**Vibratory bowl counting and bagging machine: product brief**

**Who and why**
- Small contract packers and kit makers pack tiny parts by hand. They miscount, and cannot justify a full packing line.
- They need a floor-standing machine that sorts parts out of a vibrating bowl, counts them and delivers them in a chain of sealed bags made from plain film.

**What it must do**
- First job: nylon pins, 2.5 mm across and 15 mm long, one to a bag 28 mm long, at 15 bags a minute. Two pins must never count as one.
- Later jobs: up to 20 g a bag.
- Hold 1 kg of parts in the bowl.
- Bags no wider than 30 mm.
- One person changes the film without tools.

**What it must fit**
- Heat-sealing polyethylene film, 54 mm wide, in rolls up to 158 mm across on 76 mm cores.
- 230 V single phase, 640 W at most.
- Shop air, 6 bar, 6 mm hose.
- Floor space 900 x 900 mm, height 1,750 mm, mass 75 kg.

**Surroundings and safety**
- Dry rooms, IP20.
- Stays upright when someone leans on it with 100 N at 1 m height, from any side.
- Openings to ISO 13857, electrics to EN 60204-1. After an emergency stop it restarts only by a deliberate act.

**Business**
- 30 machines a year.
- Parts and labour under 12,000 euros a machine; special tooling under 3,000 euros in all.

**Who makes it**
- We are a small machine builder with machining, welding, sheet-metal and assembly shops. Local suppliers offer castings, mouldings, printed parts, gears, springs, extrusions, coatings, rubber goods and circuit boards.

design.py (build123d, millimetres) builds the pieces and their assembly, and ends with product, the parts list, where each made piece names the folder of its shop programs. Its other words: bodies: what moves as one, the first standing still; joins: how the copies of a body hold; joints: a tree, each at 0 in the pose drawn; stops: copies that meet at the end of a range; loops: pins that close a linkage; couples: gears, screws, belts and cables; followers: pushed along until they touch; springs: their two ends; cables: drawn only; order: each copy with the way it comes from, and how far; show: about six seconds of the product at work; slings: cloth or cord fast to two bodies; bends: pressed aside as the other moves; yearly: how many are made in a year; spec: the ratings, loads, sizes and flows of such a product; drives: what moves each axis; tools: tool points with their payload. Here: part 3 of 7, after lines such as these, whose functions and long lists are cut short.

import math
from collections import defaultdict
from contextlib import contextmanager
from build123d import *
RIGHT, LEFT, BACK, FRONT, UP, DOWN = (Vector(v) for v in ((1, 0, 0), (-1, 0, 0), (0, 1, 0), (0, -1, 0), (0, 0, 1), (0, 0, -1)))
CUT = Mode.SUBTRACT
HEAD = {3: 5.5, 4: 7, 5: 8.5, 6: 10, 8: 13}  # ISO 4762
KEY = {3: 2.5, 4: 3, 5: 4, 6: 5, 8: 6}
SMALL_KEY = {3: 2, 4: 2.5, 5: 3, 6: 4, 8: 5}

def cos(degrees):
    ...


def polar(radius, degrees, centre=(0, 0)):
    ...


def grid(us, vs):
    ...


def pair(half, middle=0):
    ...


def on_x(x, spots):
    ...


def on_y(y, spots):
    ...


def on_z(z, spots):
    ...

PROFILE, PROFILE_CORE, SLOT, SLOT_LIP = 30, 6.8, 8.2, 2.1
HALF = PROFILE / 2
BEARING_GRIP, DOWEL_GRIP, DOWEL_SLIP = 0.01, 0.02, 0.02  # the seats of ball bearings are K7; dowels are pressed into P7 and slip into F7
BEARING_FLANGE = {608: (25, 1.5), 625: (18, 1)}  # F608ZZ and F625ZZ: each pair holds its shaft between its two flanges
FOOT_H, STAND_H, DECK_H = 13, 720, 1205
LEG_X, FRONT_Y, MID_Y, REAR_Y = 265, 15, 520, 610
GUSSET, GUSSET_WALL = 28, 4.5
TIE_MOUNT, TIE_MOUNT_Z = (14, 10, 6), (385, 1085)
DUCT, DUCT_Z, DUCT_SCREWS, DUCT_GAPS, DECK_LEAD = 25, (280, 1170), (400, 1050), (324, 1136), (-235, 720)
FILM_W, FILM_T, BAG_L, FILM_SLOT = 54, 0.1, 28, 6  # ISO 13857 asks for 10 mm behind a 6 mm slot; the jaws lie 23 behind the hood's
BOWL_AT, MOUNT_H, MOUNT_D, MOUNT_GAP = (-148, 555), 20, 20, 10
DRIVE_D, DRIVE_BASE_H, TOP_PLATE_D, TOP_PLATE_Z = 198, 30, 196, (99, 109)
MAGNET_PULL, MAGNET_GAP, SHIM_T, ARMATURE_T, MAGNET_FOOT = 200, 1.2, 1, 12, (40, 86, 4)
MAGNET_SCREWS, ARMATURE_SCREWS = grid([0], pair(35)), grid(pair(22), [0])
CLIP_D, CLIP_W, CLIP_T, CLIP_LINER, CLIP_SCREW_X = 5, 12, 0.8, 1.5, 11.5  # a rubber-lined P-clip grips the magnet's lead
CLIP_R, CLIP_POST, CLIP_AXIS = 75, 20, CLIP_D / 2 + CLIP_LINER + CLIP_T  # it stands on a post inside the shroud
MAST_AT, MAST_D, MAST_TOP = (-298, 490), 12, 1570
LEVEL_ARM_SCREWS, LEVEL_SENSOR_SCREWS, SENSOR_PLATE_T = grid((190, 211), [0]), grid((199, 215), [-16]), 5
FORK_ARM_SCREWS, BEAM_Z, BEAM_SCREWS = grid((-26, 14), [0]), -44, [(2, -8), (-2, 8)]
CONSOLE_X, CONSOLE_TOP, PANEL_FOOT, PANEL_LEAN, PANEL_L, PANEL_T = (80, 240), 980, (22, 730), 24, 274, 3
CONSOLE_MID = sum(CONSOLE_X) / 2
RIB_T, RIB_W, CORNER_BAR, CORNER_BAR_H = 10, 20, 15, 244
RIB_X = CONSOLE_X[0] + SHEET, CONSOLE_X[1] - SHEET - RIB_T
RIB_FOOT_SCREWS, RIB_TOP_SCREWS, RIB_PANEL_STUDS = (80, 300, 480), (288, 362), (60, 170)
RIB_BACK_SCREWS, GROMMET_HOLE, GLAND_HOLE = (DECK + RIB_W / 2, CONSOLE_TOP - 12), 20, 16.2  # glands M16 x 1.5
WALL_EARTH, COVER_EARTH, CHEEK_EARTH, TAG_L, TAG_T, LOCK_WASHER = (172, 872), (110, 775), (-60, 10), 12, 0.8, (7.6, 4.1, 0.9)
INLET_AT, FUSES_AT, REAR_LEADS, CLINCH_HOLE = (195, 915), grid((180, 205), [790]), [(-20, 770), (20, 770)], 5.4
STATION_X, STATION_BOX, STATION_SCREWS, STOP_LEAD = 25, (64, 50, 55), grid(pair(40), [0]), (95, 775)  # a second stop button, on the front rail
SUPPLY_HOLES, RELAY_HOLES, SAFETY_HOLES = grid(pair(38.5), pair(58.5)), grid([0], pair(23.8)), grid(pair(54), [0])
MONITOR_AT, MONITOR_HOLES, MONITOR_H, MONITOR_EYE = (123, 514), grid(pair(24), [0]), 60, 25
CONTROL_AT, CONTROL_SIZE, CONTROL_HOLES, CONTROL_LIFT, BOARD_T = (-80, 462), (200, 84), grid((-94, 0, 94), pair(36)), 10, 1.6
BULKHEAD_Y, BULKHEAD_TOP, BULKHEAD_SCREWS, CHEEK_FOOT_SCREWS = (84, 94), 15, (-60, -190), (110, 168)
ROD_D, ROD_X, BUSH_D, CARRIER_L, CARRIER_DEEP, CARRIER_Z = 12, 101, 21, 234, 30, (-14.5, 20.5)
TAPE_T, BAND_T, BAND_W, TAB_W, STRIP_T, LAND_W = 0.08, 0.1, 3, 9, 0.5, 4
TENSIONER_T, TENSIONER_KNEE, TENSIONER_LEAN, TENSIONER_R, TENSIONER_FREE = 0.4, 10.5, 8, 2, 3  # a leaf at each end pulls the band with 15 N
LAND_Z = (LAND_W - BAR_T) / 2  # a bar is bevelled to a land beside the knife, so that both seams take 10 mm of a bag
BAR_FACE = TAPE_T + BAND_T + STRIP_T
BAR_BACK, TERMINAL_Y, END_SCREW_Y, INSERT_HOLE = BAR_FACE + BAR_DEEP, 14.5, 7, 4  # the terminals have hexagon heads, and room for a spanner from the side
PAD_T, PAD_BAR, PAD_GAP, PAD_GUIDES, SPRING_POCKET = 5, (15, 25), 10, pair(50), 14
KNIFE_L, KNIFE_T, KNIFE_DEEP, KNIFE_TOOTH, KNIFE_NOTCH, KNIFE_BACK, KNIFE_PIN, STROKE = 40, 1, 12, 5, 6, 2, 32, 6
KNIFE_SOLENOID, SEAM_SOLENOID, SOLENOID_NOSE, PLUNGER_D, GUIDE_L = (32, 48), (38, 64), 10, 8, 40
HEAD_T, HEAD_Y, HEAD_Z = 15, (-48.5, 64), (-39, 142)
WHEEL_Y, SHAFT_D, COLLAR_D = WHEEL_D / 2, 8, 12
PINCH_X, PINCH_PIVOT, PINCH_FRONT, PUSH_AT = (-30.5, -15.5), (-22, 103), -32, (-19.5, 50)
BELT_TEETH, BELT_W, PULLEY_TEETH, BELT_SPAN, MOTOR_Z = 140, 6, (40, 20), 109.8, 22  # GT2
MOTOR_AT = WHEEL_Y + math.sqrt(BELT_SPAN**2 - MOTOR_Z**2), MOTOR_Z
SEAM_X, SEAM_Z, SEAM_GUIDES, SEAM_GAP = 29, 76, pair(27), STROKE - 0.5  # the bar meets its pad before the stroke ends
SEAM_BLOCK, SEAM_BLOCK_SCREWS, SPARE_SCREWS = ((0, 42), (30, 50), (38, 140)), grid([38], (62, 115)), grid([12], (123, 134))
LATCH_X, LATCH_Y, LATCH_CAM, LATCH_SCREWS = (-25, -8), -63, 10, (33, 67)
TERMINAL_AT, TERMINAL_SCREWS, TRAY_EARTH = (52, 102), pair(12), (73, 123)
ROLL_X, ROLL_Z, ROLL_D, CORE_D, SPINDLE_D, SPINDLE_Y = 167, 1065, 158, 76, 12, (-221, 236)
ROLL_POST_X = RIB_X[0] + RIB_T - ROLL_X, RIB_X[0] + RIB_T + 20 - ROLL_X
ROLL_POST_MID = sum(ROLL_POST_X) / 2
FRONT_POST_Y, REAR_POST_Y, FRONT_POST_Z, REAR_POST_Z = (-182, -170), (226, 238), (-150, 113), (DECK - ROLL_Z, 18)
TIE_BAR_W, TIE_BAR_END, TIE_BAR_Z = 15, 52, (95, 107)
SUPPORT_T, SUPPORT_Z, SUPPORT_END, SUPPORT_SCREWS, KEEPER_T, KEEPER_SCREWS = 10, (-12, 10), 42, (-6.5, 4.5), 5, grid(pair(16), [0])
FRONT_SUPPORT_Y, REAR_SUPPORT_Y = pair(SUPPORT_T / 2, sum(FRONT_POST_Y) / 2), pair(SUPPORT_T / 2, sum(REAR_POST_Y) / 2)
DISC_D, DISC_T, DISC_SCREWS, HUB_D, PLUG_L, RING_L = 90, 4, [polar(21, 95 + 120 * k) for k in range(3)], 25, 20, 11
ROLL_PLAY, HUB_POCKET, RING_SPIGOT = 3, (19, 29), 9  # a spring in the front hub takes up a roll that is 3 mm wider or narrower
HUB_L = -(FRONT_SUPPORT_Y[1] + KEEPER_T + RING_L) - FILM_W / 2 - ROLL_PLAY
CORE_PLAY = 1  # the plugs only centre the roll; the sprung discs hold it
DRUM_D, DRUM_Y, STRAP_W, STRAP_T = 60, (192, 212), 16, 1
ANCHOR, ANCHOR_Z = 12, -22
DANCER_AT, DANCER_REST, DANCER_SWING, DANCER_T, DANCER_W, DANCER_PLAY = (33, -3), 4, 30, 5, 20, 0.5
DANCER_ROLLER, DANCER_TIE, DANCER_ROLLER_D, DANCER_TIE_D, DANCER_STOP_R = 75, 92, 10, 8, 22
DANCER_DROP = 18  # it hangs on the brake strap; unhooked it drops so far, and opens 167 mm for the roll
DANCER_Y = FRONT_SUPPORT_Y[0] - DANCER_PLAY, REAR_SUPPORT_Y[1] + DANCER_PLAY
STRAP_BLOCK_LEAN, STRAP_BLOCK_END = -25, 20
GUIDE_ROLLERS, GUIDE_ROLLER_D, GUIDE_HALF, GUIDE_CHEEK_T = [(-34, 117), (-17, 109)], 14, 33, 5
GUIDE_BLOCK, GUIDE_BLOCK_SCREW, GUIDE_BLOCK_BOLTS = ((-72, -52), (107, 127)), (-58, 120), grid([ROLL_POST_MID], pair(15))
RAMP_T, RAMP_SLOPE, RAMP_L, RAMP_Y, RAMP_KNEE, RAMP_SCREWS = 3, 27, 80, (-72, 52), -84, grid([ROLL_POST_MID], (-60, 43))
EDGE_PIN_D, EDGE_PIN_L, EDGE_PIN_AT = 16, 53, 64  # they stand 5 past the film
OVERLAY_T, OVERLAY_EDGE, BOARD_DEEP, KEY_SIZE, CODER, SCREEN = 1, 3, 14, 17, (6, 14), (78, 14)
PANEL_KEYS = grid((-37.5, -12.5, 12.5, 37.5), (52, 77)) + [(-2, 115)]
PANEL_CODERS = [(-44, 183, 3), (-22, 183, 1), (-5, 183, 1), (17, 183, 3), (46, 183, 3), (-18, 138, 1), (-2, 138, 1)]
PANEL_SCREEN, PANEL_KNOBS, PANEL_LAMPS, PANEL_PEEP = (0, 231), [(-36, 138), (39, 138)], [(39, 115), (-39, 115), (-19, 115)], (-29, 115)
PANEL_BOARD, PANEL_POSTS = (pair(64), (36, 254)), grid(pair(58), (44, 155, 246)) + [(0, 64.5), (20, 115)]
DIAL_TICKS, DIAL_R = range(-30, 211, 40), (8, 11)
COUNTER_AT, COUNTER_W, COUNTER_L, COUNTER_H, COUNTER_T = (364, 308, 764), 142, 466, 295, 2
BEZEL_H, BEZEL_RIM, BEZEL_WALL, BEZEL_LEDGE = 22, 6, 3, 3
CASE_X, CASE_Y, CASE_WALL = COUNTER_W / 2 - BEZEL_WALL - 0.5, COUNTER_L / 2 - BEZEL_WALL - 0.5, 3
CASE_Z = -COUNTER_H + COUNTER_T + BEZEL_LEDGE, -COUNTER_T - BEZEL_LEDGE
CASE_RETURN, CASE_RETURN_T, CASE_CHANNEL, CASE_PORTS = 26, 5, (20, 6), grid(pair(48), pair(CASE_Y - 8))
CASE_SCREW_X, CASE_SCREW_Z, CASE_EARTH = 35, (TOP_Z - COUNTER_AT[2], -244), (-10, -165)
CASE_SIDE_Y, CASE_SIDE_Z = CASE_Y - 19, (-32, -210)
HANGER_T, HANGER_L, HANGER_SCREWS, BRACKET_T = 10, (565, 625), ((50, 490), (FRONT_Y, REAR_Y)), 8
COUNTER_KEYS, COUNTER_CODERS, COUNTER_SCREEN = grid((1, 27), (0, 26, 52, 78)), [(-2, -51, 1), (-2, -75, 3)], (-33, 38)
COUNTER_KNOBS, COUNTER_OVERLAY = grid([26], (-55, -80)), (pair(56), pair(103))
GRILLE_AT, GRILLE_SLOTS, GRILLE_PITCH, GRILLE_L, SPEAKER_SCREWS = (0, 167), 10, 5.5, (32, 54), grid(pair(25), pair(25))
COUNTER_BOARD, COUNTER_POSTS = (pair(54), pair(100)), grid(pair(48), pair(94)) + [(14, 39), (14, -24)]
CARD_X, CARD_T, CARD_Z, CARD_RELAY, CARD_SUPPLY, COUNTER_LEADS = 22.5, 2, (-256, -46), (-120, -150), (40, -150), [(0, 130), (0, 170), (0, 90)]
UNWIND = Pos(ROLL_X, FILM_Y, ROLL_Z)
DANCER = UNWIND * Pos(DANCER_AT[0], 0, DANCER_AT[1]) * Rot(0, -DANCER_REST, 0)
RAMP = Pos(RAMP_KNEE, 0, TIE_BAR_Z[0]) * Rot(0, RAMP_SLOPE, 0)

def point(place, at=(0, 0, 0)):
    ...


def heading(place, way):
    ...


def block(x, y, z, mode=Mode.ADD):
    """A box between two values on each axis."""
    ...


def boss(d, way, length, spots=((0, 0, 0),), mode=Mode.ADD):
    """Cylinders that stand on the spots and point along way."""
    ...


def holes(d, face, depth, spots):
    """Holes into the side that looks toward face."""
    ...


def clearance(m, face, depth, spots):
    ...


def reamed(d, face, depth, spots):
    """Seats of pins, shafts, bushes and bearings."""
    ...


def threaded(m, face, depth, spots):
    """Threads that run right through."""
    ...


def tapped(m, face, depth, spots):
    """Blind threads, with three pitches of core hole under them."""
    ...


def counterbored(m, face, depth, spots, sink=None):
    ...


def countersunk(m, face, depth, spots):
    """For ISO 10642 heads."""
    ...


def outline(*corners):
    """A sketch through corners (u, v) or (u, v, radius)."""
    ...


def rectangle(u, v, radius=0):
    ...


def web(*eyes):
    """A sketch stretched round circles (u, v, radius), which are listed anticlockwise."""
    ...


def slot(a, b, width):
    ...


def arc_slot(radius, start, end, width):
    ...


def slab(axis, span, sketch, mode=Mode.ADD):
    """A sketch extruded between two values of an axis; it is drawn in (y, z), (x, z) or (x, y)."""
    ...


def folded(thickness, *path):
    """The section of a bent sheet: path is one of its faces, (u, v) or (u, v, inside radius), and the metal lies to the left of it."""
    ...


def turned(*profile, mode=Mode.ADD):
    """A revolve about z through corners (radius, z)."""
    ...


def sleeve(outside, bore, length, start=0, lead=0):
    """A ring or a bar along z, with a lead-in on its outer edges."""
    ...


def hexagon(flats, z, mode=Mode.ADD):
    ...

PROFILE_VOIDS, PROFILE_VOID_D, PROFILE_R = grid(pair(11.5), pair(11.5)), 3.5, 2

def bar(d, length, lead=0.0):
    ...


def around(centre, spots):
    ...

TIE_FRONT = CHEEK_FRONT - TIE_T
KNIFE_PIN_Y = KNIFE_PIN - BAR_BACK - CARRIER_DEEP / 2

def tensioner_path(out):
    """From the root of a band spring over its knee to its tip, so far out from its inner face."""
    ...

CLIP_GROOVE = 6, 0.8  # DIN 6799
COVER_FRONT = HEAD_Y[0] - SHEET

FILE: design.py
def make_spindle():
    with BuildPart() as part:
        boss(SPINDLE_D, UP, SPINDLE_Y[1] - SPINDLE_Y[0])
        tapped(6, DOWN, 14, [(0, 0, 0)])
    return part.part


HUB_SET = 60


def make_roll_hub():
    bore, plug, hub = SPINDLE_D / 2 + 0.05, (CORE_D - CORE_PLAY) / 2, HUB_D / 2
    with BuildPart() as part:
        turned((bore, -PLUG_L), (plug - 2, -PLUG_L), (plug, 4 - PLUG_L), (plug, 0), (hub, 0), (hub, HUB_L - 1), (hub - 1, HUB_L), (bore, HUB_L))
        holes(HUB_POCKET[0], UP, HUB_POCKET[1], [(0, 0, HUB_L)])  # for the roll spring
        threaded(4, DOWN, PLUG_L, on_z(-PLUG_L, DISC_SCREWS))
        threaded(5, FRONT, hub, [(0, -hub, HUB_SET)])
    return part.part


def make_side_disc():
    with BuildPart() as part:
        sleeve(DISC_D, HUB_D + 0.2, DISC_T, lead=1)
        countersunk(4, UP, DISC_T, on_z(DISC_T, DISC_SCREWS))
    return part.part


def make_lock_ring():
    bore, spigot, end = SPINDLE_D / 2 + 0.05, HUB_POCKET[0] / 2 - 0.1, RING_L + RING_SPIGOT
    with BuildPart() as part:
        turned((bore, 0), (7, 0), (7, 1), (10.5, 1), (11, 1.5), (11, RING_L - 0.5), (10.5, RING_L), (spigot, RING_L), (spigot, end - 0.5), (spigot - 0.5, end), (bore, end))
    return part.part


END_SLEEVE_L = FRONT_SUPPORT_Y[1] - SPINDLE_Y[0]  # the knob seats on the spindle, so the bearings keep their span whatever the roll's width


def make_end_sleeve():
    bore = SPINDLE_D / 2 + 0.05
    with BuildPart() as part:
        turned((bore, 0), (7, 0), (7, SUPPORT_T + 2), (8.5, SUPPORT_T + 2), (8.5, END_SLEEVE_L - 0.5), (8, END_SLEEVE_L), (bore, END_SLEEVE_L))
    return part.part


def make_brake_drum():
    bore, r, wide = SPINDLE_D / 2 + 0.05, DRUM_D / 2, DRUM_Y[1] - DRUM_Y[0]
    with BuildPart() as part:
        turned((bore, -12), (HUB_D / 2 - 0.5, -12), (HUB_D / 2, -11.5), (HUB_D / 2, 0), (r - 0.5, 0), (r, 0.5), (r, wide - 0.5), (r - 0.5, wide), (bore, wide))
        threaded(5, FRONT, HUB_D / 2, [(0, -HUB_D / 2, -6)])
    return part.part


TILT_SWITCH_AT = 38


def dancer_arm(*tail):
    half = DANCER_W / 2
    with BuildPart() as part:
        slab("y", (0, DANCER_T), web((0, 0, half), (DANCER_TIE - 3, 0, half)))
        if tail:
            slab("y", (0, DANCER_T), web((0, 0, half - 1), *tail))
        reamed(8.03, FRONT, DANCER_T, [(0, 0, 0)])
        reamed(16 - BEARING_GRIP, FRONT, DANCER_T, [(DANCER_ROLLER, 0, 0)])  # bearing F625
        clearance(4, FRONT, DANCER_T, [(DANCER_TIE, 0, 0)])
    return part.part


def make_front_dancer_arm():
    with BuildPart() as part:
        add(dancer_arm())
        threaded(3, FRONT, DANCER_T, [(TILT_SWITCH_AT, 0, 0)])
    return part.part


def make_rear_dancer_arm():
    play = math.degrees(0.25 / DANCER_STOP_R)
    ends = -90 - DANCER_SWING + play, -90 + DANCER_DROP - play
    with BuildPart() as part:
        add(dancer_arm(*[(*polar(DANCER_STOP_R, angle), 9) for angle in ends]))
        slab("y", (0, DANCER_T), arc_slot(DANCER_STOP_R, *ends, 6.5), CUT)  # the stop pin rides in it
    return part.part


def dancer_rod(d, m, length):
    with BuildPart() as part:
        boss(d, UP, length)
        for face, z in ((DOWN, 0), (UP, length)):
            tapped(m, face, 12, [(0, 0, z)])
    return part.part


def make_dancer_tie():
    return dancer_rod(DANCER_TIE_D, 4, DANCER_Y[1] - DANCER_Y[0])


DANCER_SPAN = DANCER_Y[0] + BEARING_FLANGE[625][1], DANCER_Y[1] - BEARING_FLANGE[625][1]


def make_dancer_roller():
    return dancer_rod(DANCER_ROLLER_D, 5, DANCER_SPAN[1] - DANCER_SPAN[0] - 2 * WASHER[5][2])


def make_strap_block():
    with BuildPart() as part:
        block((-8, STRAP_BLOCK_END), pair(STRAP_W / 2), (-10, 6))
        holes(DANCER_TIE_D + 0.1, FRONT, STRAP_W, [(0, -STRAP_W / 2, 0)])
        threaded(4, DOWN, 10, [(0, 0, -10)])
        tapped(4, RIGHT, 10, [(STRAP_BLOCK_END, 0, 0)])
    return part.part


def make_strap_anchor():
    with BuildPart() as part:
        block(pair(ANCHOR / 2), (DRUM_Y[0], REAR_POST_Y[0]), pair(ANCHOR / 2))
        tapped(5, BACK, 12, [(0, REAR_POST_Y[0], 0)])
        threaded(4, UP, ANCHOR, [(0, sum(DRUM_Y) / 2, ANCHOR / 2)])
    return part.part


def make_guide_block():
    x, z = GUIDE_BLOCK
    with BuildPart() as part:
        block(x, pair(GUIDE_HALF), z)
        tapped(4, DOWN, 11, on_z(z[0], GUIDE_BLOCK_BOLTS))
        for face in (FRONT, BACK):
            tapped(4, face, 9, on_y(face.Y * GUIDE_HALF, [GUIDE_BLOCK_SCREW]))
    return part.part


def make_guide_cheek():
    with BuildPart() as part:
        slab("y", (0, GUIDE_CHEEK_T), outline((-64, 114, 2), (-46, 112, 3), (-16, 96, 5), (-5, 105, 3), (-5, 116, 3), (-56, 140, 2), (-64, 134, 2)))
        reamed(16 - BEARING_GRIP, FRONT, GUIDE_CHEEK_T, on_y(0, GUIDE_ROLLERS))  # bearings F625
        clearance(4, FRONT, GUIDE_CHEEK_T, on_y(0, [GUIDE_BLOCK_SCREW]))
    return part.part


def make_guide_roller():
    r, face, end = GUIDE_ROLLER_D / 2, GUIDE_HALF - BEARING_FLANGE[625][1], GUIDE_HALF + GUIDE_CHEEK_T
    half = [(r, face - 1.5), (r - 0.5, face - 1), (4, face - 1), (4, face), (2.5, face), (2.5, end - 0.5), (2, end), (0, end)]
    with BuildPart() as part:
        turned(*[(x, -z) for x, z in half[::-1]], *half)
    return part.part


EDGE_PINS = grid([-EDGE_PIN_AT], pair(FILM_W / 2 + 3 + EDGE_PIN_D / 2))


def make_ramp():
    knee = RAMP_KNEE, TIE_BAR_Z[0]
    with BuildPart() as part:
        slab("y", RAMP_Y, folded(RAMP_T, (ROLL_POST_X[1], knee[1]), knee, polar(RAMP_L, 180 - RAMP_SLOPE, knee)))
        clearance(4, UP, RAMP_T, on_z(knee[1], RAMP_SCREWS + GUIDE_BLOCK_BOLTS))
        clearance(5, heading(RAMP, UP), RAMP_T, [point(RAMP, at) for at in on_z(0, EDGE_PINS)])
    return part.part


def make_edge_pin():
    with BuildPart() as part:
        sleeve(EDGE_PIN_D, 0, EDGE_PIN_L, lead=1)
        tapped(5, DOWN, 12, [(0, 0, 0)])
    return part.part


# ======== Panels and boards


def controls(span, keys, coders, screen, knobs, turn=False):
    """The openings of a panel or its overlay; turn lays display and coding switches along y."""

    def window(x, y, size, radius):
        wide, high = size[::-1] if turn else size
        slab("z", span, rectangle(pair(wide / 2, x), pair(high / 2, y), radius), CUT)

    for x, y in keys:
        window(x, y, (KEY_SIZE + 1, KEY_SIZE + 1), 2)
    for x, y, digits in coders:
        window(x, y, (CODER[0] * digits + 0.6, CODER[1] + 0.6), 0)
    window(*screen, (SCREEN[0] + 0.6, SCREEN[1] + 0.6), 1)
    holes(7.3 if span[0] < 0 else 12.5, UP, span[1] - span[0], on_z(span[1], knobs))


PANEL_STUDS = grid([x + RIB_T / 2 - CONSOLE_MID for x in RIB_X], RIB_PANEL_STUDS)
PANEL_HALF, STANDOFF_HOLE, LAMP_D = (CONSOLE_X[1] - CONSOLE_X[0]) / 2, 4.2, 5


def make_panel():
    with BuildPart() as part:
        slab("z", (-PANEL_T, 0), rectangle(pair(PANEL_HALF), (0, PANEL_L), 1))
        controls((-PANEL_T, 0), PANEL_KEYS, PANEL_CODERS, PANEL_SCREEN, PANEL_KNOBS)
        holes(LAMP_D + 0.3, UP, PANEL_T, on_z(0, PANEL_LAMPS + [PANEL_PEEP]))
        holes(STANDOFF_HOLE, UP, PANEL_T, on_z(0, PANEL_POSTS))
        reamed(3, UP, PANEL_T, on_z(0, PANEL_STUDS))  # flush clinch studs
    return part.part


def make_panel_overlay():
    with BuildPart() as part:
        slab("z", (0, OVERLAY_T), rectangle(pair(PANEL_HALF - OVERLAY_EDGE), (OVERLAY_EDGE, PANEL_L - OVERLAY_EDGE), 1))
        controls((0, OVERLAY_T), PANEL_KEYS, PANEL_CODERS, PANEL_SCREEN, PANEL_KNOBS)
        holes(LAMP_D + 0.3, UP, OVERLAY_T, on_z(OVERLAY_T, PANEL_LAMPS))
        holes(2.5, UP, OVERLAY_T, on_z(OVERLAY_T, [PANEL_PEEP]))
        with Locations(*[Pos(*polar(sum(DIAL_R) / 2, a, at), OVERLAY_T) * Rot(0, 0, a) for at in PANEL_KNOBS for a in DIAL_TICKS]):
            Box(DIAL_R[1] - DIAL_R[0], 0.4, 0.6, mode=CUT)
    return part.part


def board(x, y, posts):
    with BuildPart() as part:
        slab("z", (0, BOARD_T), rectangle(x, y))
        holes(3.2, DOWN, BOARD_T, on_z(0, posts))
    return part.part


def make_control_board():
    return board(pair(CONTROL_SIZE[0] / 2), pair(CONTROL_SIZE[1] / 2), CONTROL_HOLES)


def make_panel_board():
    return board(*PANEL_BOARD, PANEL_POSTS)


def make_counter_board():
    return board(*COUNTER_BOARD, COUNTER_POSTS)


# ======== Counter

CASE_PORT_D, CASE_SIDE_T = 3.3, 1.5


def case_end_corners():
    """The section of the counter's end profile; its outer face lies on y = 0, and the case toward +y."""
    wide, deep = CASE_CHANNEL
    side, port = CASE_X - CASE_SIDE_T, CASE_PORTS[-1][0]
    half = [(wide - 4, deep, 0), (wide, 0, 0), (CASE_X, 0, 6), (CASE_X, 12, 0), (side, 12, 0), (side, CASE_RETURN, 0), (side - CASE_RETURN_T, CASE_RETURN, 0), (side - CASE_RETURN_T, CASE_WALL, 2),
            (port + 4.5, CASE_WALL, 0), (port + 4.5, 12.5, 4), (port - 4.5, 12.5, 4), (port - 4.5, CASE_WALL, 0), (wide + 1.5, CASE_WALL, 0), (wide - 2.5, deep + CASE_WALL, 0)]
    return half + [(-x, y, r) for x, y, r in half[::-1]]


CASE_END_PORTS = [(x, CASE_Y + y) for x, y in CASE_PORTS if y < 0]


def make_case_end():
    low, high = CASE_Z
    with BuildPart() as part:
        slab("z", CASE_Z, outline(*case_end_corners()))
        holes(CASE_PORT_D, UP, high - low, on_z(high, CASE_END_PORTS))
        for face, z in ((UP, high), (DOWN, low)):
            holes(4, face, 14, on_z(z, CASE_END_PORTS))  # M4
        clearance(4, FRONT, CASE_WALL, on_y(0, grid(pair(CASE_SCREW_X), CASE_SCREW_Z)))
        threaded(4, FRONT, CASE_WALL, on_y(CASE_CHANNEL[1], [CASE_EARTH]))
        for face in (LEFT, RIGHT):
            threaded(4, face, CASE_RETURN_T, on_x(face.X * (CASE_X - CASE_SIDE_T), grid([CASE_Y - CASE_SIDE_Y], CASE_SIDE_Z)))
    return part.part


def make_case_side():
    with BuildPart() as part:
        slab("x", (CASE_X - CASE_SIDE_T, CASE_X), rectangle(pair(CASE_Y - 12.5), CASE_Z, 1))
        clearance(4, RIGHT, CASE_SIDE_T, on_x(CASE_X, grid(pair(CASE_SIDE_Y), CASE_SIDE_Z)))
    return part.part


def make_bezel():
    x, y, under = COUNTER_W / 2, COUNTER_L / 2, -COUNTER_T - BEZEL_LEDGE
    with BuildPart() as part:
        slab("z", (BEZEL_RIM - BEZEL_H, BEZEL_RIM), rectangle(pair(x), pair(y), 9))
        fillet(part.edges().group_by(Axis.Z)[-1], 1.5)
        slab("z", (-COUNTER_T, BEZEL_RIM), rectangle(pair(x - BEZEL_WALL), pair(y - BEZEL_WALL), 6), CUT)
        slab("z", (BEZEL_RIM - BEZEL_H, under), rectangle(pair(x - BEZEL_WALL), pair(y - BEZEL_WALL), 6), CUT)
        slab("z", (under, 0), rectangle(pair(x - 10), pair(y - 18), 4), CUT)
        clearance(4, DOWN, BEZEL_LEDGE, on_z(under, CASE_PORTS))
    return part.part


def case_lid():
    with BuildPart() as part:
        slab("z", (-COUNTER_T, 0), rectangle(pair(CASE_X), pair(CASE_Y), 6))
        clearance(4, UP, COUNTER_T, on_z(0, CASE_PORTS))
    return part.part

def make_counter_panel():
    with BuildPart() as part:
        add(case_lid())
        controls((-COUNTER_T, 0), COUNTER_KEYS, COUNTER_CODERS, COUNTER_SCREEN, COUNTER_KNOBS, turn=True)
        holes(STANDOFF_HOLE, UP, COUNTER_T, on_z(0, COUNTER_POSTS))
        for k in range(GRILLE_SLOTS):
            x, length = GRILLE_PITCH * (k - (GRILLE_SLOTS - 1) / 2), GRILLE_L[2 <= k < GRILLE_SLOTS - 2]
            slab("z", (-COUNTER_T, 0), slot(*around(GRILLE_AT, grid([x], pair(length / 2))), 2.5), CUT)
        clearance(3, UP, COUNTER_T, on_z(0, around(GRILLE_AT, SPEAKER_SCREWS)))
    return part.part


def make_counter_floor():
    with BuildPart() as part:
        add(case_lid())
        holes(GROMMET_HOLE, UP, COUNTER_T, on_z(0, COUNTER_LEADS[:1]))
        holes(GLAND_HOLE, UP, COUNTER_T, on_z(0, COUNTER_LEADS[1:]))
    return part.part


def make_counter_overlay():
    with BuildPart() as part:
        slab("z", (0, OVERLAY_T), rectangle(*COUNTER_OVERLAY, 1))
        controls((0, OVERLAY_T), COUNTER_KEYS, COUNTER_CODERS, COUNTER_SCREEN, COUNTER_KNOBS, turn=True)
    return part.part


CARD_END, CARD_SUPPLY_HOLES = CASE_Y - CASE_WALL, grid(pair(27.5), [0])


def make_card():  # carries the counter's supply and the bowl's controller
    lip = CASE_SCREW_X + 8
    with BuildPart() as part:
        slab("z", CARD_Z, folded(CARD_T, (lip, CARD_END), (CARD_X, CARD_END), (CARD_X, -CARD_END), (lip, -CARD_END)))
        for face in (FRONT, BACK):
            clearance(4, face, CARD_T, on_y(face.Y * CARD_END, grid([CASE_SCREW_X], CASE_SCREW_Z)))
        clearance(4, LEFT, CARD_T, on_x(CARD_X, around(CARD_RELAY, RELAY_HOLES)))
        clearance(3, LEFT, CARD_T, on_x(CARD_X, around(CARD_SUPPLY, CARD_SUPPLY_HOLES)))
    return part.part


BRACKET_Y = pair(CASE_Y + BRACKET_T / 2, COUNTER_AT[1])
BRACKET_L, BRACKET_HOLE = 56, COUNTER_AT[0] - CASE_SCREW_X - LEG_X - HALF - HANGER_T


def hanger(length, screws):
    with BuildPart() as part:
        block((0, HANGER_T), (0, length), pair(HALF))
        countersunk(6, RIGHT, HANGER_T, on_x(HANGER_T, grid(screws, [0])))
        countersunk(4, LEFT, HANGER_T, on_x(0, grid(BRACKET_Y, pair(8))))
    return part.part


def make_upper_hanger():
    return hanger(HANGER_L[0], HANGER_SCREWS[0])


def make_lower_hanger():
    return hanger(HANGER_L[1], HANGER_SCREWS[1])


def make_counter_bracket():
    with BuildPart() as part:
        block((0, BRACKET_L), pair(BRACKET_T / 2), pair(HALF))
        countersunk(4, FRONT, BRACKET_T, [(BRACKET_HOLE, -BRACKET_T / 2, 0)])
        tapped(4, LEFT, 12, on_x(0, grid([0], pair(8))))
    return part.part


# ======== Springs

PAD_SPRING, PAD_SPRING_L = (13, 1.8, 6, 29), SPRING_POCKET + PAD_GAP  # outside, wire, coils, free length
SEAM_SPRING, SEAM_SPRING_L = (10, 0.6, 6, 27), SEAM_GAP + BAR_BACK + GUIDE_L - SEAM_BLOCK[1][1]  # the pair gives 5 N at rest and 8 N shut
ROLL_SPRING, ROLL_SPRING_L = (18, 2, 5, 30), HUB_POCKET[1] + ROLL_PLAY - RING_SPIGOT  # 56 N, and 32 to 80 N over the roll's play


def ring(outside, bore, length, lead=0):
    with BuildPart() as part:
        sleeve(outside, bore, length, lead=lead)
    return part.part


def make_pad_spring():
    return ring(PAD_SPRING[0], PAD_SPRING[0] - 2 * PAD_SPRING[1], PAD_SPRING_L)


def make_seam_spring():
    return ring(SEAM_SPRING[0], SEAM_SPRING[0] - 2 * SEAM_SPRING[1], SEAM_SPRING_L)


def make_roll_spring():
    return ring(ROLL_SPRING[0], ROLL_SPRING[0] - 2 * ROLL_SPRING[1], ROLL_SPRING_L)


# ======== Bought: fasteners and bearings

BUTTON = {3: (5.7, 1.65), 4: (7.6, 2.2), 5: (9.5, 2.75), 6: (10.5, 3.3)}  # ISO 7380
NUT = {3: (5.5, 2.4), 4: (7, 3.2), 6: (10, 5.2)}  # ISO 4032
HEX_HEAD = {3: 2}  # ISO 4017
WASHER = {4: (9, 4.3, 0.8), 5: (10, 5.3, 1), 6: (12, 6.4, 1.6)}  # ISO 7089
SHOULDER_SCREW = {6: (5, 9.5, 10, 4.5), 8: (6, 11, 13, 5.5)}  # ISO 7379: thread, its length, head, its height
BEARING = {608: (8, 22, 7, 12.5), 625: (5, 16, 5, 8.5), 6801: (12, 21, 5, 14.9)}  # bore, outside, width, inner ring
SLOT_NUT, SLOT_NUT_T, SLOT_NUT_NECK, SLOT_NUT_BEVEL = (16, 7.8), 4.2, 1.6, 1.8


def shank(m, length):
    return [(0, -length), (0.38 * m, -length), (m / 2, 0.12 * m - length)]


def make_cap_screw(m, length):
    r = HEAD[m] / 2
    with BuildPart() as part:
        turned(*shank(m, length), (m / 2, 0), (r, 0), (r, 0.9 * m), (r - 0.08 * m, m), (0, m))
        hexagon(KEY[m], (0.45 * m, m), CUT)
    return part.part


def make_button_screw(m, length):
    d, high = BUTTON[m]
    with BuildPart() as part:
        turned(*shank(m, length), (m / 2, 0), (d / 2, 0), (d / 2, 0.15 * high), (0.62 * m, high, 0.5 * m), (0, high))
        hexagon(SMALL_KEY[m], (0.4 * high, high), CUT)
    return part.part


def make_hex_screw(m, length):  # ISO 4017
    with BuildPart() as part:
        turned(*shank(m, length), (m / 2, 0), (0, 0))
        hexagon(NUT[m][0], (0, HEX_HEAD[m]))
    return part.part


def make_sunk_screw(m, length):
    with BuildPart() as part:
        turned(*shank(m, length), (m / 2, -0.62 * m), (1.12 * m, 0), (0, 0))
        hexagon(SMALL_KEY[m], (-0.5 * m, 0), CUT)
    return part.part


def make_set_screw(m, length):
    with BuildPart() as part:
        turned(*shank(m, length), (m / 2, 0), (0, 0))
        hexagon(m / 2, (-0.39 * length, 0), CUT)
    return part.part


def make_shoulder_screw(d, length):
    m, thread_length, head, high = SHOULDER_SCREW[d]
    with BuildPart() as part:
        turned(*shank(m, thread_length), (m / 2, 0), (d / 2 - 0.01, 0), (d / 2 - 0.01, length), (head / 2, length), (head / 2, length + high - 0.5), (head / 2 - 0.5, length + high), (0, length + high))
        hexagon(d / 2, (length + 0.4 * high, length + high), CUT)
    return part.part


def make_thin_nut(flats, bore, high):
    with BuildPart() as part:
        hexagon(flats, (0, high))
        holes(bore, UP, high, [(0, 0, high)])
    return part.part


def make_nut(m):
    return make_thin_nut(NUT[m][0], m, NUT[m][1])


def make_clinch_nut():
    with BuildPart() as part:
        turned((2, -0.9), (CLINCH_HOLE / 2, -0.9), (CLINCH_HOLE / 2, 0), (3.95, 0), (3.95, 2), (2, 2))
    return part.part


def make_clinch_stud(length):
    with BuildPart() as part:
        turned((0, 0), (1.5, 0), *[(r, -z) for r, z in shank(3, length)[::-1]])
    return part.part


def make_spacer(outside, bore, length):
    return ring(outside, bore, length)


def make_washer(m):
    return ring(*WASHER[m])


def make_lock_washer():  # pressed flat
    with BuildPart() as part:
        sleeve(*LOCK_WASHER)
        block((0, LOCK_WASHER[0]), pair(0.2), (0, LOCK_WASHER[2]), CUT)
    return part.part


def make_dowel(d, length):
    return bar(d, length, d / 10)


def make_hammer_nut(m):
    r, neck = SLOT_NUT[0] / 2, SLOT_NUT[1] / 2
    with BuildPart() as part:
        turned((m / 2, -SLOT_NUT_T), (r - SLOT_NUT_BEVEL, -SLOT_NUT_T), (r, SLOT_NUT_BEVEL - SLOT_NUT_T), (r, 0), (neck - 0.05, 0), (neck - 0.05, SLOT_NUT_NECK), (m / 2, SLOT_NUT_NECK))
        block(pair(neck), pair(r + 1), pair(r), Mode.INTERSECT)
    return part.part


def make_inner_ring(size):
    bore, _, width, inner = BEARING[size]
    return ring(inner, bore, width)


def make_outer_ring(size):
    _, outside, width, inner = BEARING[size]
    r, rim, shield = outside / 2, outside / 2 - 1.2, 0.3
    with BuildPart() as part:
        turned((inner / 2, shield), (rim, shield), (rim, 0), (r, 0), (r, width), (rim, width), (rim, width - shield), (inner / 2, width - shield))
        if size in BEARING_FLANGE:
            sleeve(BEARING_FLANGE[size][0], 2 * rim, BEARING_FLANGE[size][1])
    return part.part


def make_bush(bore, outside, length):
    return ring(outside, bore + 0.03, length, 0.3)


def make_e_clip():
    with BuildPart() as part:
        sleeve(12, CLIP_GROOVE[0], 0.7)
        slab("z", (0, 0.7), outline((0, -2.6), (7, -3.5), (7, 3.5), (0, 2.6)), CUT)
    return part.part


def make_guide_rod():
    return bar(ROD_D, BULKHEAD_Y[1] - TIE_FRONT - 0.5, 0.5)


def make_jaw_sensor():
    return bar(8, 30, 0.3)


# ======== Bought: frame fittings

FOOT_STUD, CAP_T, GUSSET_HOLE, DUCT_WALL, DUCT_PITCH, MOUNT_PLATE, MOUNT_STUD = 20, 3, 15, 1.5, 12.5, 2, 10
JUNCTION_FLANGE, JUNCTION_H, VALVE_X, VALVE_H, VALVE_PORT = 3, 38, 150, 18, (-12, 0, 32)
VALVE_SCREWS = grid((-24, 24), [0])


def make_foot():
    with BuildPart() as part:
        turned((0, -FOOT_H), (15, -FOOT_H), (15, 3 - FOOT_H, 1), (7, -5), (4, -5), (4, FOOT_STUD - 1), (3, FOOT_STUD), (0, FOOT_STUD))
        hexagon(13, (-5, 0))
    return part.part


def make_end_cap():
    with BuildPart() as part:
        slab("z", (0, CAP_T), rectangle(pair(HALF), pair(HALF), PROFILE_R))
        chamfer(part.edges().group_by(Axis.Z)[-1], 1)
        boss(PROFILE_CORE + 0.08, DOWN, 8)
    return part.part


def gusset_side(grow=0.0):
    return outline((0, 0), (GUSSET + grow, 0), (GUSSET + grow, GUSSET_WALL + grow / 2), (GUSSET_WALL + grow / 2, GUSSET + grow), (0, GUSSET + grow))


def make_gusset():
    with BuildPart() as part:
        slab("y", pair(GUSSET / 2), gusset_side())
        block((GUSSET_WALL, GUSSET), pair(GUSSET / 2 - 3), (GUSSET_WALL, GUSSET), CUT)
        clearance(6, UP, GUSSET_WALL, [(GUSSET_HOLE, 0, GUSSET_WALL)])
        clearance(6, RIGHT, GUSSET_WALL, [(GUSSET_WALL, 0, GUSSET_HOLE)])
    return part.part


def make_gusset_cap():
    with BuildPart() as part:
        slab("y", pair(HALF), gusset_side(2))
        slab("y", pair(GUSSET / 2), gusset_side(), CUT)
    return part.part


def make_duct():
    length = DUCT_Z[1] - DUCT_Z[0]
    with BuildPart() as part:
        block((0, DUCT - DUCT_WALL), pair(DUCT / 2), (0, length))
        block((DUCT_WALL, DUCT), pair(DUCT / 2 - DUCT_WALL), (0, length), CUT)
        with Locations(*[(DUCT / 2 + 4, 0, k * DUCT_PITCH) for k in range(1, int(length / DUCT_PITCH))]):
            Box(DUCT - 4, DUCT, 4, mode=CUT)
        for z in DUCT_GAPS:  # fingers snapped off for the cable
            block((6, DUCT), (-DUCT / 2, 0), pair(6, z - DUCT_Z[0]), CUT)
        clearance(4, RIGHT, DUCT_WALL, [(DUCT_WALL, 0, z - DUCT_Z[0]) for z in DUCT_SCREWS])
    return part.part


def make_duct_lid():
    span = 0, DUCT_Z[1] - DUCT_Z[0]
    with BuildPart() as part:
        block((DUCT - 6, DUCT), pair(DUCT / 2 + 1), span)
        block((0, DUCT - DUCT_WALL), pair(DUCT / 2), span, CUT)
    return part.part


def make_mount_stud():
    with BuildPart() as part:
        turned(*shank(6, MOUNT_STUD), (3, 0), (MOUNT_D / 2 - 0.5, 0), (MOUNT_D / 2 - 0.5, MOUNT_PLATE), (0, MOUNT_PLATE))
    return part.part


def make_mount_rubber():
    return bar(MOUNT_D, MOUNT_H - 2 * MOUNT_PLATE)


def make_junction():
    with BuildPart() as part:
        slab("z", (0, JUNCTION_FLANGE), rectangle(pair(11), pair(26), 5))
        slab("x", pair(10), outline((-13, 0), (13, 0), (13, 26, 2), (8, JUNCTION_H, 2), (-8, JUNCTION_H, 2), (-13, 26, 2)))
        clearance(4, UP, JUNCTION_FLANGE, on_z(JUNCTION_FLANGE, grid([0], pair(20))))
    return part.part


def make_air_valve():
    x, y, z = VALVE_PORT
    with BuildPart() as part:
        block(pair(30), pair(10), (0, VALVE_H))
        slab("z", (VALVE_H, 46), rectangle((-3, 18), pair(10), 3))
        boss(11, UP, z - VALVE_H, [(x, y, VALVE_H)])
        boss(11, BACK, 14, [(x, 10, VALVE_H / 2)])
        holes(6, UP, z - VALVE_H / 2, [VALVE_PORT])
        holes(6, BACK, 25, [(x, 24, VALVE_H / 2)])
        clearance(4, UP, VALVE_H, on_z(VALVE_H, VALVE_SCREWS))
    return part.part


def make_tie_mount():
    length, width, high = TIE_MOUNT
    with BuildPart() as part:
        slab("y", pair(width / 2), outline((-length / 2, 0), (length / 2, 0), (length / 2, high, 2), (-length / 2, high, 2)))
        block(pair(2.5), pair(width / 2), (2, 4), CUT)
        boss(SLOT - 0.4, DOWN, SLOT_LIP, [(0, 0, 0)])
        block(pair(SLOT / 2 - 0.2), pair(6), (-SLOT_LIP - 2, -SLOT_LIP))  # a quarter turn locks this foot behind the slot's lips
    return part.part


def make_cable_tie():
    with BuildPart() as part:
        slab("z", pair(1.25), web((0, 0, MAST_D / 2 + 1), (8, 0, 3.2)))
        block((10, 14.5), pair(2.3), pair(2.3))
        slab("z", pair(3), web((0, 0, MAST_D / 2), (8, 0, 2.2)), CUT)
    return part.part


CLIP_BEND, CLIP_END, CLIP_RUN, CLIP_ARC, CLIP_LIP, CLIP_LEGS = 1.5, 17.5, 3.6, 272, 1.2, 2 * CLIP_T + 0.2


def make_clip_band():
    r, bend, upper = CLIP_AXIS - CLIP_T / 2, CLIP_BEND + CLIP_T / 2, CLIP_LEGS - CLIP_T / 2
    fall = math.degrees(math.asin((CLIP_AXIS - upper - bend) / (r + bend)))
    knee = (r + bend) * cos(fall)
    with BuildPart() as part:
        with BuildLine(Plane.XZ) as path:
            Line((CLIP_END, CLIP_T / 2), (0, CLIP_T / 2))
            CenterArc((0, CLIP_AXIS), r, -90, -270 - fall)
            CenterArc((knee, upper + bend), bend, 180 - fall, 90 + fall)
            Line((knee, upper), (CLIP_END, upper))
        with BuildSketch(Plane(origin=(CLIP_END, 0, CLIP_T / 2), x_dir=BACK, z_dir=LEFT)):
            Rectangle(CLIP_W, CLIP_T)
        sweep(path=path.line)
        holes(5.3, UP, CLIP_LEGS, [(CLIP_SCREW_X, 0, CLIP_LEGS)])
        fillet(part.edges().filter_by(Axis.Z).group_by(Axis.X)[-1], 0.4 * CLIP_W)
    return part.part


def make_clip_liner():
    with BuildPart() as part:
        with BuildSketch(Plane.YZ) as channel:
            add(rectangle(pair(CLIP_W / 2 + CLIP_LIP), (0, CLIP_T + CLIP_LINER)))
            add(rectangle(pair(CLIP_W / 2), (0, CLIP_T)), mode=CUT)
        extrude(amount=CLIP_RUN)
        revolve(channel.sketch, Axis((0, 0, CLIP_AXIS), BACK), CLIP_ARC)
    return part.part


def make_grommet(panel, hole=GROMMET_HOLE, bore=15):
    r = hole / 2
    with BuildPart() as part:
        turned((bore / 2, 2), (bore / 2, -panel - 2), (r - 0.5, -panel - 2), (r + 1.5, -panel - 0.5), (r + 1.5, -panel), (r, -panel), (r, 0), (r + 2.5, 0), (r + 2.5, 2, 1))
    return part.part


# ======== Bought: drives and sensors

MAGNET_H, MAGNET_CORE = TOP_PLATE_Z[0] - ARMATURE_T - MAGNET_GAP - DRIVE_BASE_H - SHIM_T, (pair(33), pair(16))
ELBOW_PORT, BEAM_HEAD, LEVEL_SENSOR = (22, 0, 8), (pair(6), (0, 14), pair(12)), ((186, 223), (0, 18), (-54, -9))
STEPPER_L, STEPPER_CAP = 90, 12
PULLEY_L, PULLEY_HUB, BELT_LINE, BELT_BACK = 16, 7, 0.25, 0.4
PLUNGER_CORE, SEAM_REACH, KNIFE_REACH = (-34, -14), SEAM_BLOCK[1][1] - SEAM_GAP - BAR_BACK, CARRIER_DEEP / 2 - KNIFE_PIN_Y
FORK_SEAT, FORK_SLIT, INSERT_L = 1, KNIFE_T + 0.04, 6
LATCH_BASE_T, LATCH_EAR, LATCH_CAM_AT = 2, 1.5, (1.3, -0.25)


def make_magnet():
    with BuildPart() as part:
        slab("z", (0, MAGNET_FOOT[2]), rectangle(pair(MAGNET_FOOT[0] / 2), pair(MAGNET_FOOT[1] / 2), 3))
        block(*MAGNET_CORE, (MAGNET_FOOT[2], MAGNET_H))
        slab("z", (16, MAGNET_H - 3), rectangle(pair(21), pair(27), 8))  # coil
        clearance(5, UP, MAGNET_FOOT[2], on_z(MAGNET_FOOT[2], MAGNET_SCREWS))
    return part.part


def make_armature():
    with BuildPart() as part:
        block(*MAGNET_CORE, (-ARMATURE_T, 0))
        holes(5, UP, ARMATURE_T, on_z(0, ARMATURE_SCREWS))
        holes(10, UP, 4, [(0, 0, 0)])
    return part.part


def make_air_elbow():
    reach, _, high = ELBOW_PORT
    with BuildPart() as part:
        turned(*shank(5, 4), (2.5, 0), (3.8, 0), (3.8, 3), (4.5, 3), (4.5, 13), (1.5, 13), (1.5, 15), (2.5, 15), (2.5, 19), (0, 19))
        hexagon(8, (0, 3))
        boss(8.5, RIGHT, reach, [(0, 0, high)])
        holes(6, RIGHT, 12, [ELBOW_PORT])
        holes(2.5, RIGHT, reach + 1, [ELBOW_PORT])
        holes(2.5, DOWN, high + 5, [(0, 0, -4)])
    return part.part


def make_beam_head():
    with BuildPart() as part:
        block(*BEAM_HEAD)
        holes(3, FRONT, 8, on_y(0, BEAM_SCREWS))
    return part.part


def make_level_sensor():
    x, y, z = LEVEL_SENSOR
    with BuildPart() as part:
        slab("y", y, rectangle(x, z, 3))
        holes(4, FRONT, 13, on_y(0, LEVEL_SENSOR_SCREWS))
        holes(10, DOWN, 1, on_z(z[0], grid(pair(8, sum(x) / 2), [sum(y) / 2])))  # lenses
    return part.part


def make_stepper():
    with BuildPart() as part:
        slab("z", (-5, 0), rectangle(pair(28.5), pair(28.5), 4))
        turned((0, STEPPER_CAP - STEPPER_L), (30, STEPPER_CAP - STEPPER_L), (30, -5), (19.05, -5), (19.05, 1.6), (0, 1.6))
        holes(8.1, UP, 12.1, [(0, 0, 1.6)])
        holes(5, UP, 5, on_z(0, grid(pair(23.57), pair(23.57))))
    return part.part


def make_stepper_cap():
    return bar(60, STEPPER_CAP, 0.5)


def make_stepper_shaft():
    with BuildPart() as part:
        sleeve(8, 0, 31, -10, 0.5)
    return part.part


def pulley_r(teeth):
    return teeth / math.pi - BELT_LINE


def make_pulley(teeth):
    r, bore = pulley_r(teeth), SHAFT_D / 2
    rim, hub = round(r + 1.7), min(round(r + 1.7), 9)
    with BuildPart() as part:
        turned((bore, 0), (hub - 0.1, 0), (hub - 0.1, PULLEY_HUB), (rim, PULLEY_HUB), (rim, PULLEY_HUB + 1), (r, PULLEY_HUB + 1), (r, PULLEY_L - 1), (rim, PULLEY_L - 1), (rim, PULLEY_L), (bore, PULLEY_L))
        holes(4, RIGHT, hub, [(hub, 0, PULLEY_HUB / 2)])
    return part.part


def make_belt():
    def loop(more):
        return web((WHEEL_Y, 0, pulley_r(PULLEY_TEETH[0]) + more), (*MOTOR_AT, pulley_r(PULLEY_TEETH[1]) + more))

    with BuildPart() as part:
        slab("x", pair(BELT_W / 2), loop(BELT_LINE + BELT_BACK))
        slab("x", pair(BELT_W / 2), loop(0), CUT)
    return part.part


def make_solenoid(d, length):
    r, way, (back, front) = d / 2, PLUNGER_D / 2 + 0.03, PLUNGER_CORE
    with BuildPart() as part:
        turned((way, -length), (r - 1, -length), (r, 1 - length), (r, 0), (7, 0), (7, SOLENOID_NOSE), (way, SOLENOID_NOSE), (way, front + STROKE), (7.05, front + STROKE), (7.05, back), (way, back))
    return part.part


def plunger(length, reach):
    r, (back, front), tail = PLUNGER_D / 2, PLUNGER_CORE, -length - STROKE - 1
    with BuildPart() as part:
        turned((0, tail), (r, tail), (r, back), (7, back), (7, front), (r, front), (r, reach), (0, reach))
    return part.part


def make_seam_plunger():  # its tip only pushes on the bar's back, and takes no part in guiding it
    with BuildPart() as part:
        add(plunger(SEAM_SOLENOID[1], SEAM_REACH))
        chamfer(part.edges().group_by(Axis.Z)[-1], 1.5)
    return part.part


def make_knife_plunger():
    with BuildPart() as part:
        add(plunger(KNIFE_SOLENOID[1], KNIFE_REACH + 4))
        block(pair(PLUNGER_D), pair(FORK_SLIT / 2), (KNIFE_REACH - 4, KNIFE_REACH + 4), CUT)
        holes(3, BACK, PLUNGER_D, [(0, PLUNGER_D / 2, KNIFE_REACH)])
        counterbored(3, BACK, PLUNGER_D / 2, [(0, PLUNGER_D / 2, KNIFE_REACH)], FORK_SEAT)
    return part.part


def make_band(length):
    half = [(length / 2 + x, *more) for x, *more in tensioner_path(TENSIONER_T)]
    end = half[0][0] + BAND_T
    with BuildPart() as part:
        slab("z", pair(TAB_W / 2), folded(BAND_T, *half, *[(-x, *more) for x, *more in half[::-1]]))
        block(pair(length), (0, TENSIONER_KNEE + 0.5), (LAND_Z + BAND_W / 2, TAB_W), CUT)
        holes(3.2, RIGHT, 2 * end, [(end, TERMINAL_Y, 0)])
    return part.part


def make_tape(length):  # stuck to the bar's flank and bevel
    (low, high), lap = pair(LAND_W / 2, LAND_Z), 4
    with BuildPart() as part:
        slab("x", pair(length / 2), folded(TAPE_T, (BAR_FACE + lap, low), (TAPE_T, low, 0), (TAPE_T, high, 0), (BAR_FACE, high, 0), (BAR_FACE + lap, high + lap)))
    return part.part


def make_terminal_insert():
    with BuildPart() as part:
        sleeve(INSERT_HOLE + 0.08, 3, INSERT_L, -INSERT_L, 0.2)
    return part.part


def make_thermistor():
    with BuildPart() as part:
        slab("z", (0, TAG_T), web((0, 0, 3), (8, 0, 2)))
        block((6, 14), pair(2), (0, 3.5))
        holes(3.2, UP, TAG_T, [(0, 0, TAG_T)])
    return part.part


LATCH_PIVOT = LATCH_Y, PUSH_AT[1]
LATCH_WIDE = LATCH_X[0] + LATCH_EAR + 0.1, LATCH_X[1] - LATCH_EAR - 0.1


def make_latch_base():
    face, (y, z) = COVER_FRONT - LATCH_BASE_T, LATCH_PIVOT
    with BuildPart() as part:
        slab("y", (face, COVER_FRONT), rectangle((LATCH_X[0] - 2, -2), pair(22, z), 3))
        for span in ((LATCH_X[0], LATCH_X[0] + LATCH_EAR), (LATCH_X[1] - LATCH_EAR, LATCH_X[1])):
            slab("x", span, outline((face, z - 11), (face, z + 11), (y - 5, z + 5, 4), (y - 5, z - 5, 4)))
        boss(4, RIGHT, LATCH_X[1] - LATCH_X[0] + 2, on_x(LATCH_X[0] - 1, [LATCH_PIVOT]))
        clearance(4, BACK, LATCH_BASE_T, on_y(COVER_FRONT, grid([-HEAD_T / 2], LATCH_SCREWS)))
        holes(9, BACK, LATCH_BASE_T, on_y(COVER_FRONT, [PUSH_AT]))
    return part.part


LATCH_GRIP = sum(LATCH_X) / 2, LATCH_Y - 5, LATCH_PIVOT[1] + 20


def make_latch_lever():
    (y, z), (dy, dz) = LATCH_PIVOT, LATCH_CAM_AT
    with BuildPart() as part:
        boss(2 * (LATCH_CAM - dy), RIGHT, LATCH_WIDE[1] - LATCH_WIDE[0], [(LATCH_WIDE[0], y + dy, z + dz)])
        block(pair(3.5, LATCH_GRIP[0]), pair(2.5, LATCH_GRIP[1]), (z, LATCH_GRIP[2]))
        holes(4.06, LEFT, LATCH_X[1] - LATCH_X[0], on_x(LATCH_X[0], [LATCH_PIVOT]))
    return part.part


def make_latch_grip():
    with BuildPart() as part:
        turned((0, 0), (3.8, 0), (4.2, 21, 3), (0, 21))
    return part.part


KNOB_STUD = 12


def make_spindle_knob():
    with BuildPart() as part:
        turned(*shank(6, KNOB_STUD), (3, 0), (8, 0), (9.5, 3), (9.5, 16, 2.5), (0, 16))
        boss(2, UP, 14, [(*polar(10, 30 * k), 3) for k in range(12)], CUT)
    return part.part


STRAP_BLOCK = Pos(DANCER_TIE, sum(DRUM_Y) / 2, 0) * Rot(0, STRAP_BLOCK_LEAN, 0)
STRAP_END = UNWIND.inverse() * DANCER * STRAP_BLOCK


STRAP_FAST = ROLL_POST_MID, sum(DRUM_Y) / 2, ANCHOR_Z + ANCHOR / 2


def make_brake_strap():  # the dancer's weight pulls it with 13 N
    r, (near, far) = DRUM_D / 2, ((at.X, at.Z) for at in (point(STRAP_END, (STRAP_BLOCK_END, 0, z)) for z in (6, -12)))
    start, rise = ((x, STRAP_FAST[2]) for x in pair(ANCHOR / 2, ROLL_POST_MID))
    meets, leaves = (math.degrees(math.atan2(z, x) + side * math.acos(r / math.hypot(x, z))) % 360 for (x, z), side in ((rise, -1), (near, 1)))
    with BuildPart() as part:
        slab("y", pair(STRAP_W / 2, STRAP_FAST[1]), folded(STRAP_T, start, rise, (*polar(r / cos((meets - leaves) / 2), (meets + leaves) / 2), r), (*near, 0), far))
        clearance(4, DOWN, STRAP_T, [STRAP_FAST])
        clearance(4, heading(STRAP_END, LEFT), STRAP_T, [point(STRAP_END, (STRAP_BLOCK_END, 0, 0))])
    return part.part


def make_thumb_screw():  # DIN 464
    with BuildPart() as part:
        turned(*shank(4, 10), (2, 0), (4, 0), (4, 6), (7.6, 6), (8, 6.4), (8, 9.1), (7.6, 9.5), (0, 9.5))
    return part.part


def make_cable_joint():
    with BuildPart() as part:
        slab("z", (0, 6), rectangle((-5, 17), pair(5), 2))
        clearance(3, UP, 6, [(0, 0, 6)])
    return part.part


def make_tilt_switch():
    with BuildPart() as part:
        slab("z", (0, 8), rectangle(pair(12), pair(5), 2))
        clearance(3, UP, 8, [(0, 0, 8)])
    return part.part


# ======== Bought: electrics

CARD_SUPPLY_SIZE, TRANSFORMER, LUG_T = (78, 51, 28), (112, 47), 3
TERMINAL_BLOCK, KEY_TOP, KNOB_Z, SPEAKER_T, FUSE_L, RESET_L = (36, 28, 16), 1.5, 5.5, 2, 45, 14

def make_counter_supply():
    long, wide, high = CARD_SUPPLY_SIZE
    with BuildPart() as part:
        block(pair(long / 2), pair(wide / 2), (0, high))
        block((long / 2 - 14, long), pair(20), (15, high), CUT)  # terminals
        holes(3, DOWN, 3, on_z(0, CARD_SUPPLY_HOLES))
    return part.part


def make_transformer():
    d, high = TRANSFORMER
    with BuildPart() as part:
        turned((3.3, 0), (d / 2, 0, 8), (d / 2, high, 8), (3.3, high))
    return part.part


def make_safety_relay():
    with BuildPart() as part:
        block(pair(61), pair(11.25), (0, LUG_T))
        slab("y", pair(11.25), outline((-47, 0), (47, 0), (47, 50), (32, 50), (32, 75), (-32, 75), (-32, 50), (-47, 50)))
        clearance(4, UP, LUG_T, on_z(LUG_T, SAFETY_HOLES))
    return part.part


def make_heater_monitor():
    with BuildPart() as part:
        block(pair(30), pair(11.25), (0, LUG_T))
        block(pair(17.5), pair(11.25), (0, MONITOR_H))
        holes(12, RIGHT, 35, [(17.5, 0, MONITOR_EYE)])  # the eye of its current transformer
        clearance(4, UP, LUG_T, on_z(LUG_T, MONITOR_HOLES))
    return part.part


def make_fuse_holder():
    with BuildPart() as part:
        turned((0, -FUSE_L), (5.5, -FUSE_L), (5.5, -10), (6, -10), (6, 0), (8.5, 0), (8.5, 3), (7, 3), (7, 12, 1), (0, 12))
    return part.part


def make_reset_button():
    with BuildPart() as part:
        turned((0, -RESET_L), (5.5, -RESET_L), (5.5, 0), (3.5, 0), (3.5, 7), (2.5, 7), (2.5, 11, 1), (0, 11))
    return part.part


def make_front_stop():  # a stop button in a flanged housing
    long, wide, high = STATION_BOX
    with BuildPart() as part:
        slab("z", (0, LUG_T), rectangle(pair(46), pair(11), 5))
        slab("z", (0, high), rectangle(pair(long / 2), pair(wide / 2), 4))
        boss(12, BACK, 6, [(0, wide / 2, 22)])  # cable entry
        add(Pos(0, 0, high) * make_estop_body())
        clearance(4, UP, LUG_T, on_z(LUG_T, STATION_SCREWS))
    return part.part


def make_earth_tag():
    with BuildPart() as part:
        slab("z", (0, TAG_T), web((0, 0, 4), (TAG_L, 0, 2)))
        holes(4.3, UP, TAG_T, [(0, 0, TAG_T)])
    return part.part


def make_terminal_block():
    wide, high, deep = TERMINAL_BLOCK
    with BuildPart() as part:
        block(pair(wide / 2), pair(high / 2), (0, deep))
        holes(4, UP, 5, on_z(deep, grid(range(-14, 15, 7), (-9, 0, 9))))
        holes(3, DOWN, 8, on_z(0, grid(TERMINAL_SCREWS, [0])))
    return part.part


def make_key():
    with BuildPart() as part:
        block(pair(6), pair(6), (0, 7))
        slab("z", (7, BOARD_DEEP + KEY_TOP), rectangle(pair(KEY_SIZE / 2), pair(KEY_SIZE / 2), 2))
        chamfer(part.edges().group_by(Axis.Z)[-1], 0.5)
        holes(3, UP, 0.5, [(5, 5, BOARD_DEEP + KEY_TOP)])  # lamp
    return part.part


def make_coding_switch(digits):
    top = BOARD_DEEP + OVERLAY_T + 0.5
    with BuildPart() as part:
        block(pair(CODER[0] * digits / 2), pair(CODER[1] / 2), (0, top))
        for x in (CODER[0] * (k - (digits - 1) / 2) for k in range(digits)):
            for y in pair(5):
                block(pair(1.8, x), pair(1.2, y), (top, top + 1.5))
            block(pair(1.5, x), pair(2), (top - 0.6, top), CUT)
    return part.part


SCREEN_LIFT = 2.5  # on four soldered posts, clear of the leads that stand through the board


def make_display():
    with BuildPart() as part:
        boss(4, UP, SCREEN_LIFT, on_z(0, grid(pair(SCREEN[0] / 2 + 2.5), pair(9.5))))
        block(pair(SCREEN[0] / 2 + 5), pair(12), (SCREEN_LIFT, BOARD_DEEP - PANEL_T - 0.5))
        slab("z", (SCREEN_LIFT, BOARD_DEEP), rectangle(pair(SCREEN[0] / 2), pair(SCREEN[1] / 2), 1))
    return part.part


def make_lamp():
    with BuildPart() as part:
        turned((0, 0), (3, 0), (3, 9), (LAMP_D / 2, 9), (LAMP_D / 2, BOARD_DEEP + 3, 2.4), (0, BOARD_DEEP + 3))
    return part.part


def make_pot():
    with BuildPart() as part:
        turned((0, -8.5), (8.25, -8.5), (8.25, 0), (3.5, 0), (3.5, 7), (3.02, 7), (3.02, -4), (0, -4))
    return part.part


def make_pot_shaft():
    with BuildPart() as part:
        sleeve(6, 0, 19, -4)
        block(pair(4), (1.5, 4), (8, 15), CUT)
    return part.part


def make_knob():
    with BuildPart() as part:
        turned((5.9, 0), (6.5, 0), (6, 15, 1), (0, 15), (0, 9.5), (3, 9.5), (3, 2), (5.9, 2))
        block(pair(2.7), (1.5, 4), (3, 9.5))
        block(pair(0.4), (-7, -1), (14.6, 15), CUT)
    return part.part


def make_speaker():
    with BuildPart() as part:
        slab("z", (-SPEAKER_T, 0), rectangle(pair(32), pair(32), 6))
        turned((0, -16), (12.5, -16), (12.5, -8), (22, -8), (29, -SPEAKER_T), (0, -SPEAKER_T))
        turned((0, 0), (27, 0), (27, -1), (7, -6), (0, -5), mode=CUT)
        clearance(3, UP, SPEAKER_T, on_z(0, SPEAKER_SCREWS))
    return part.part
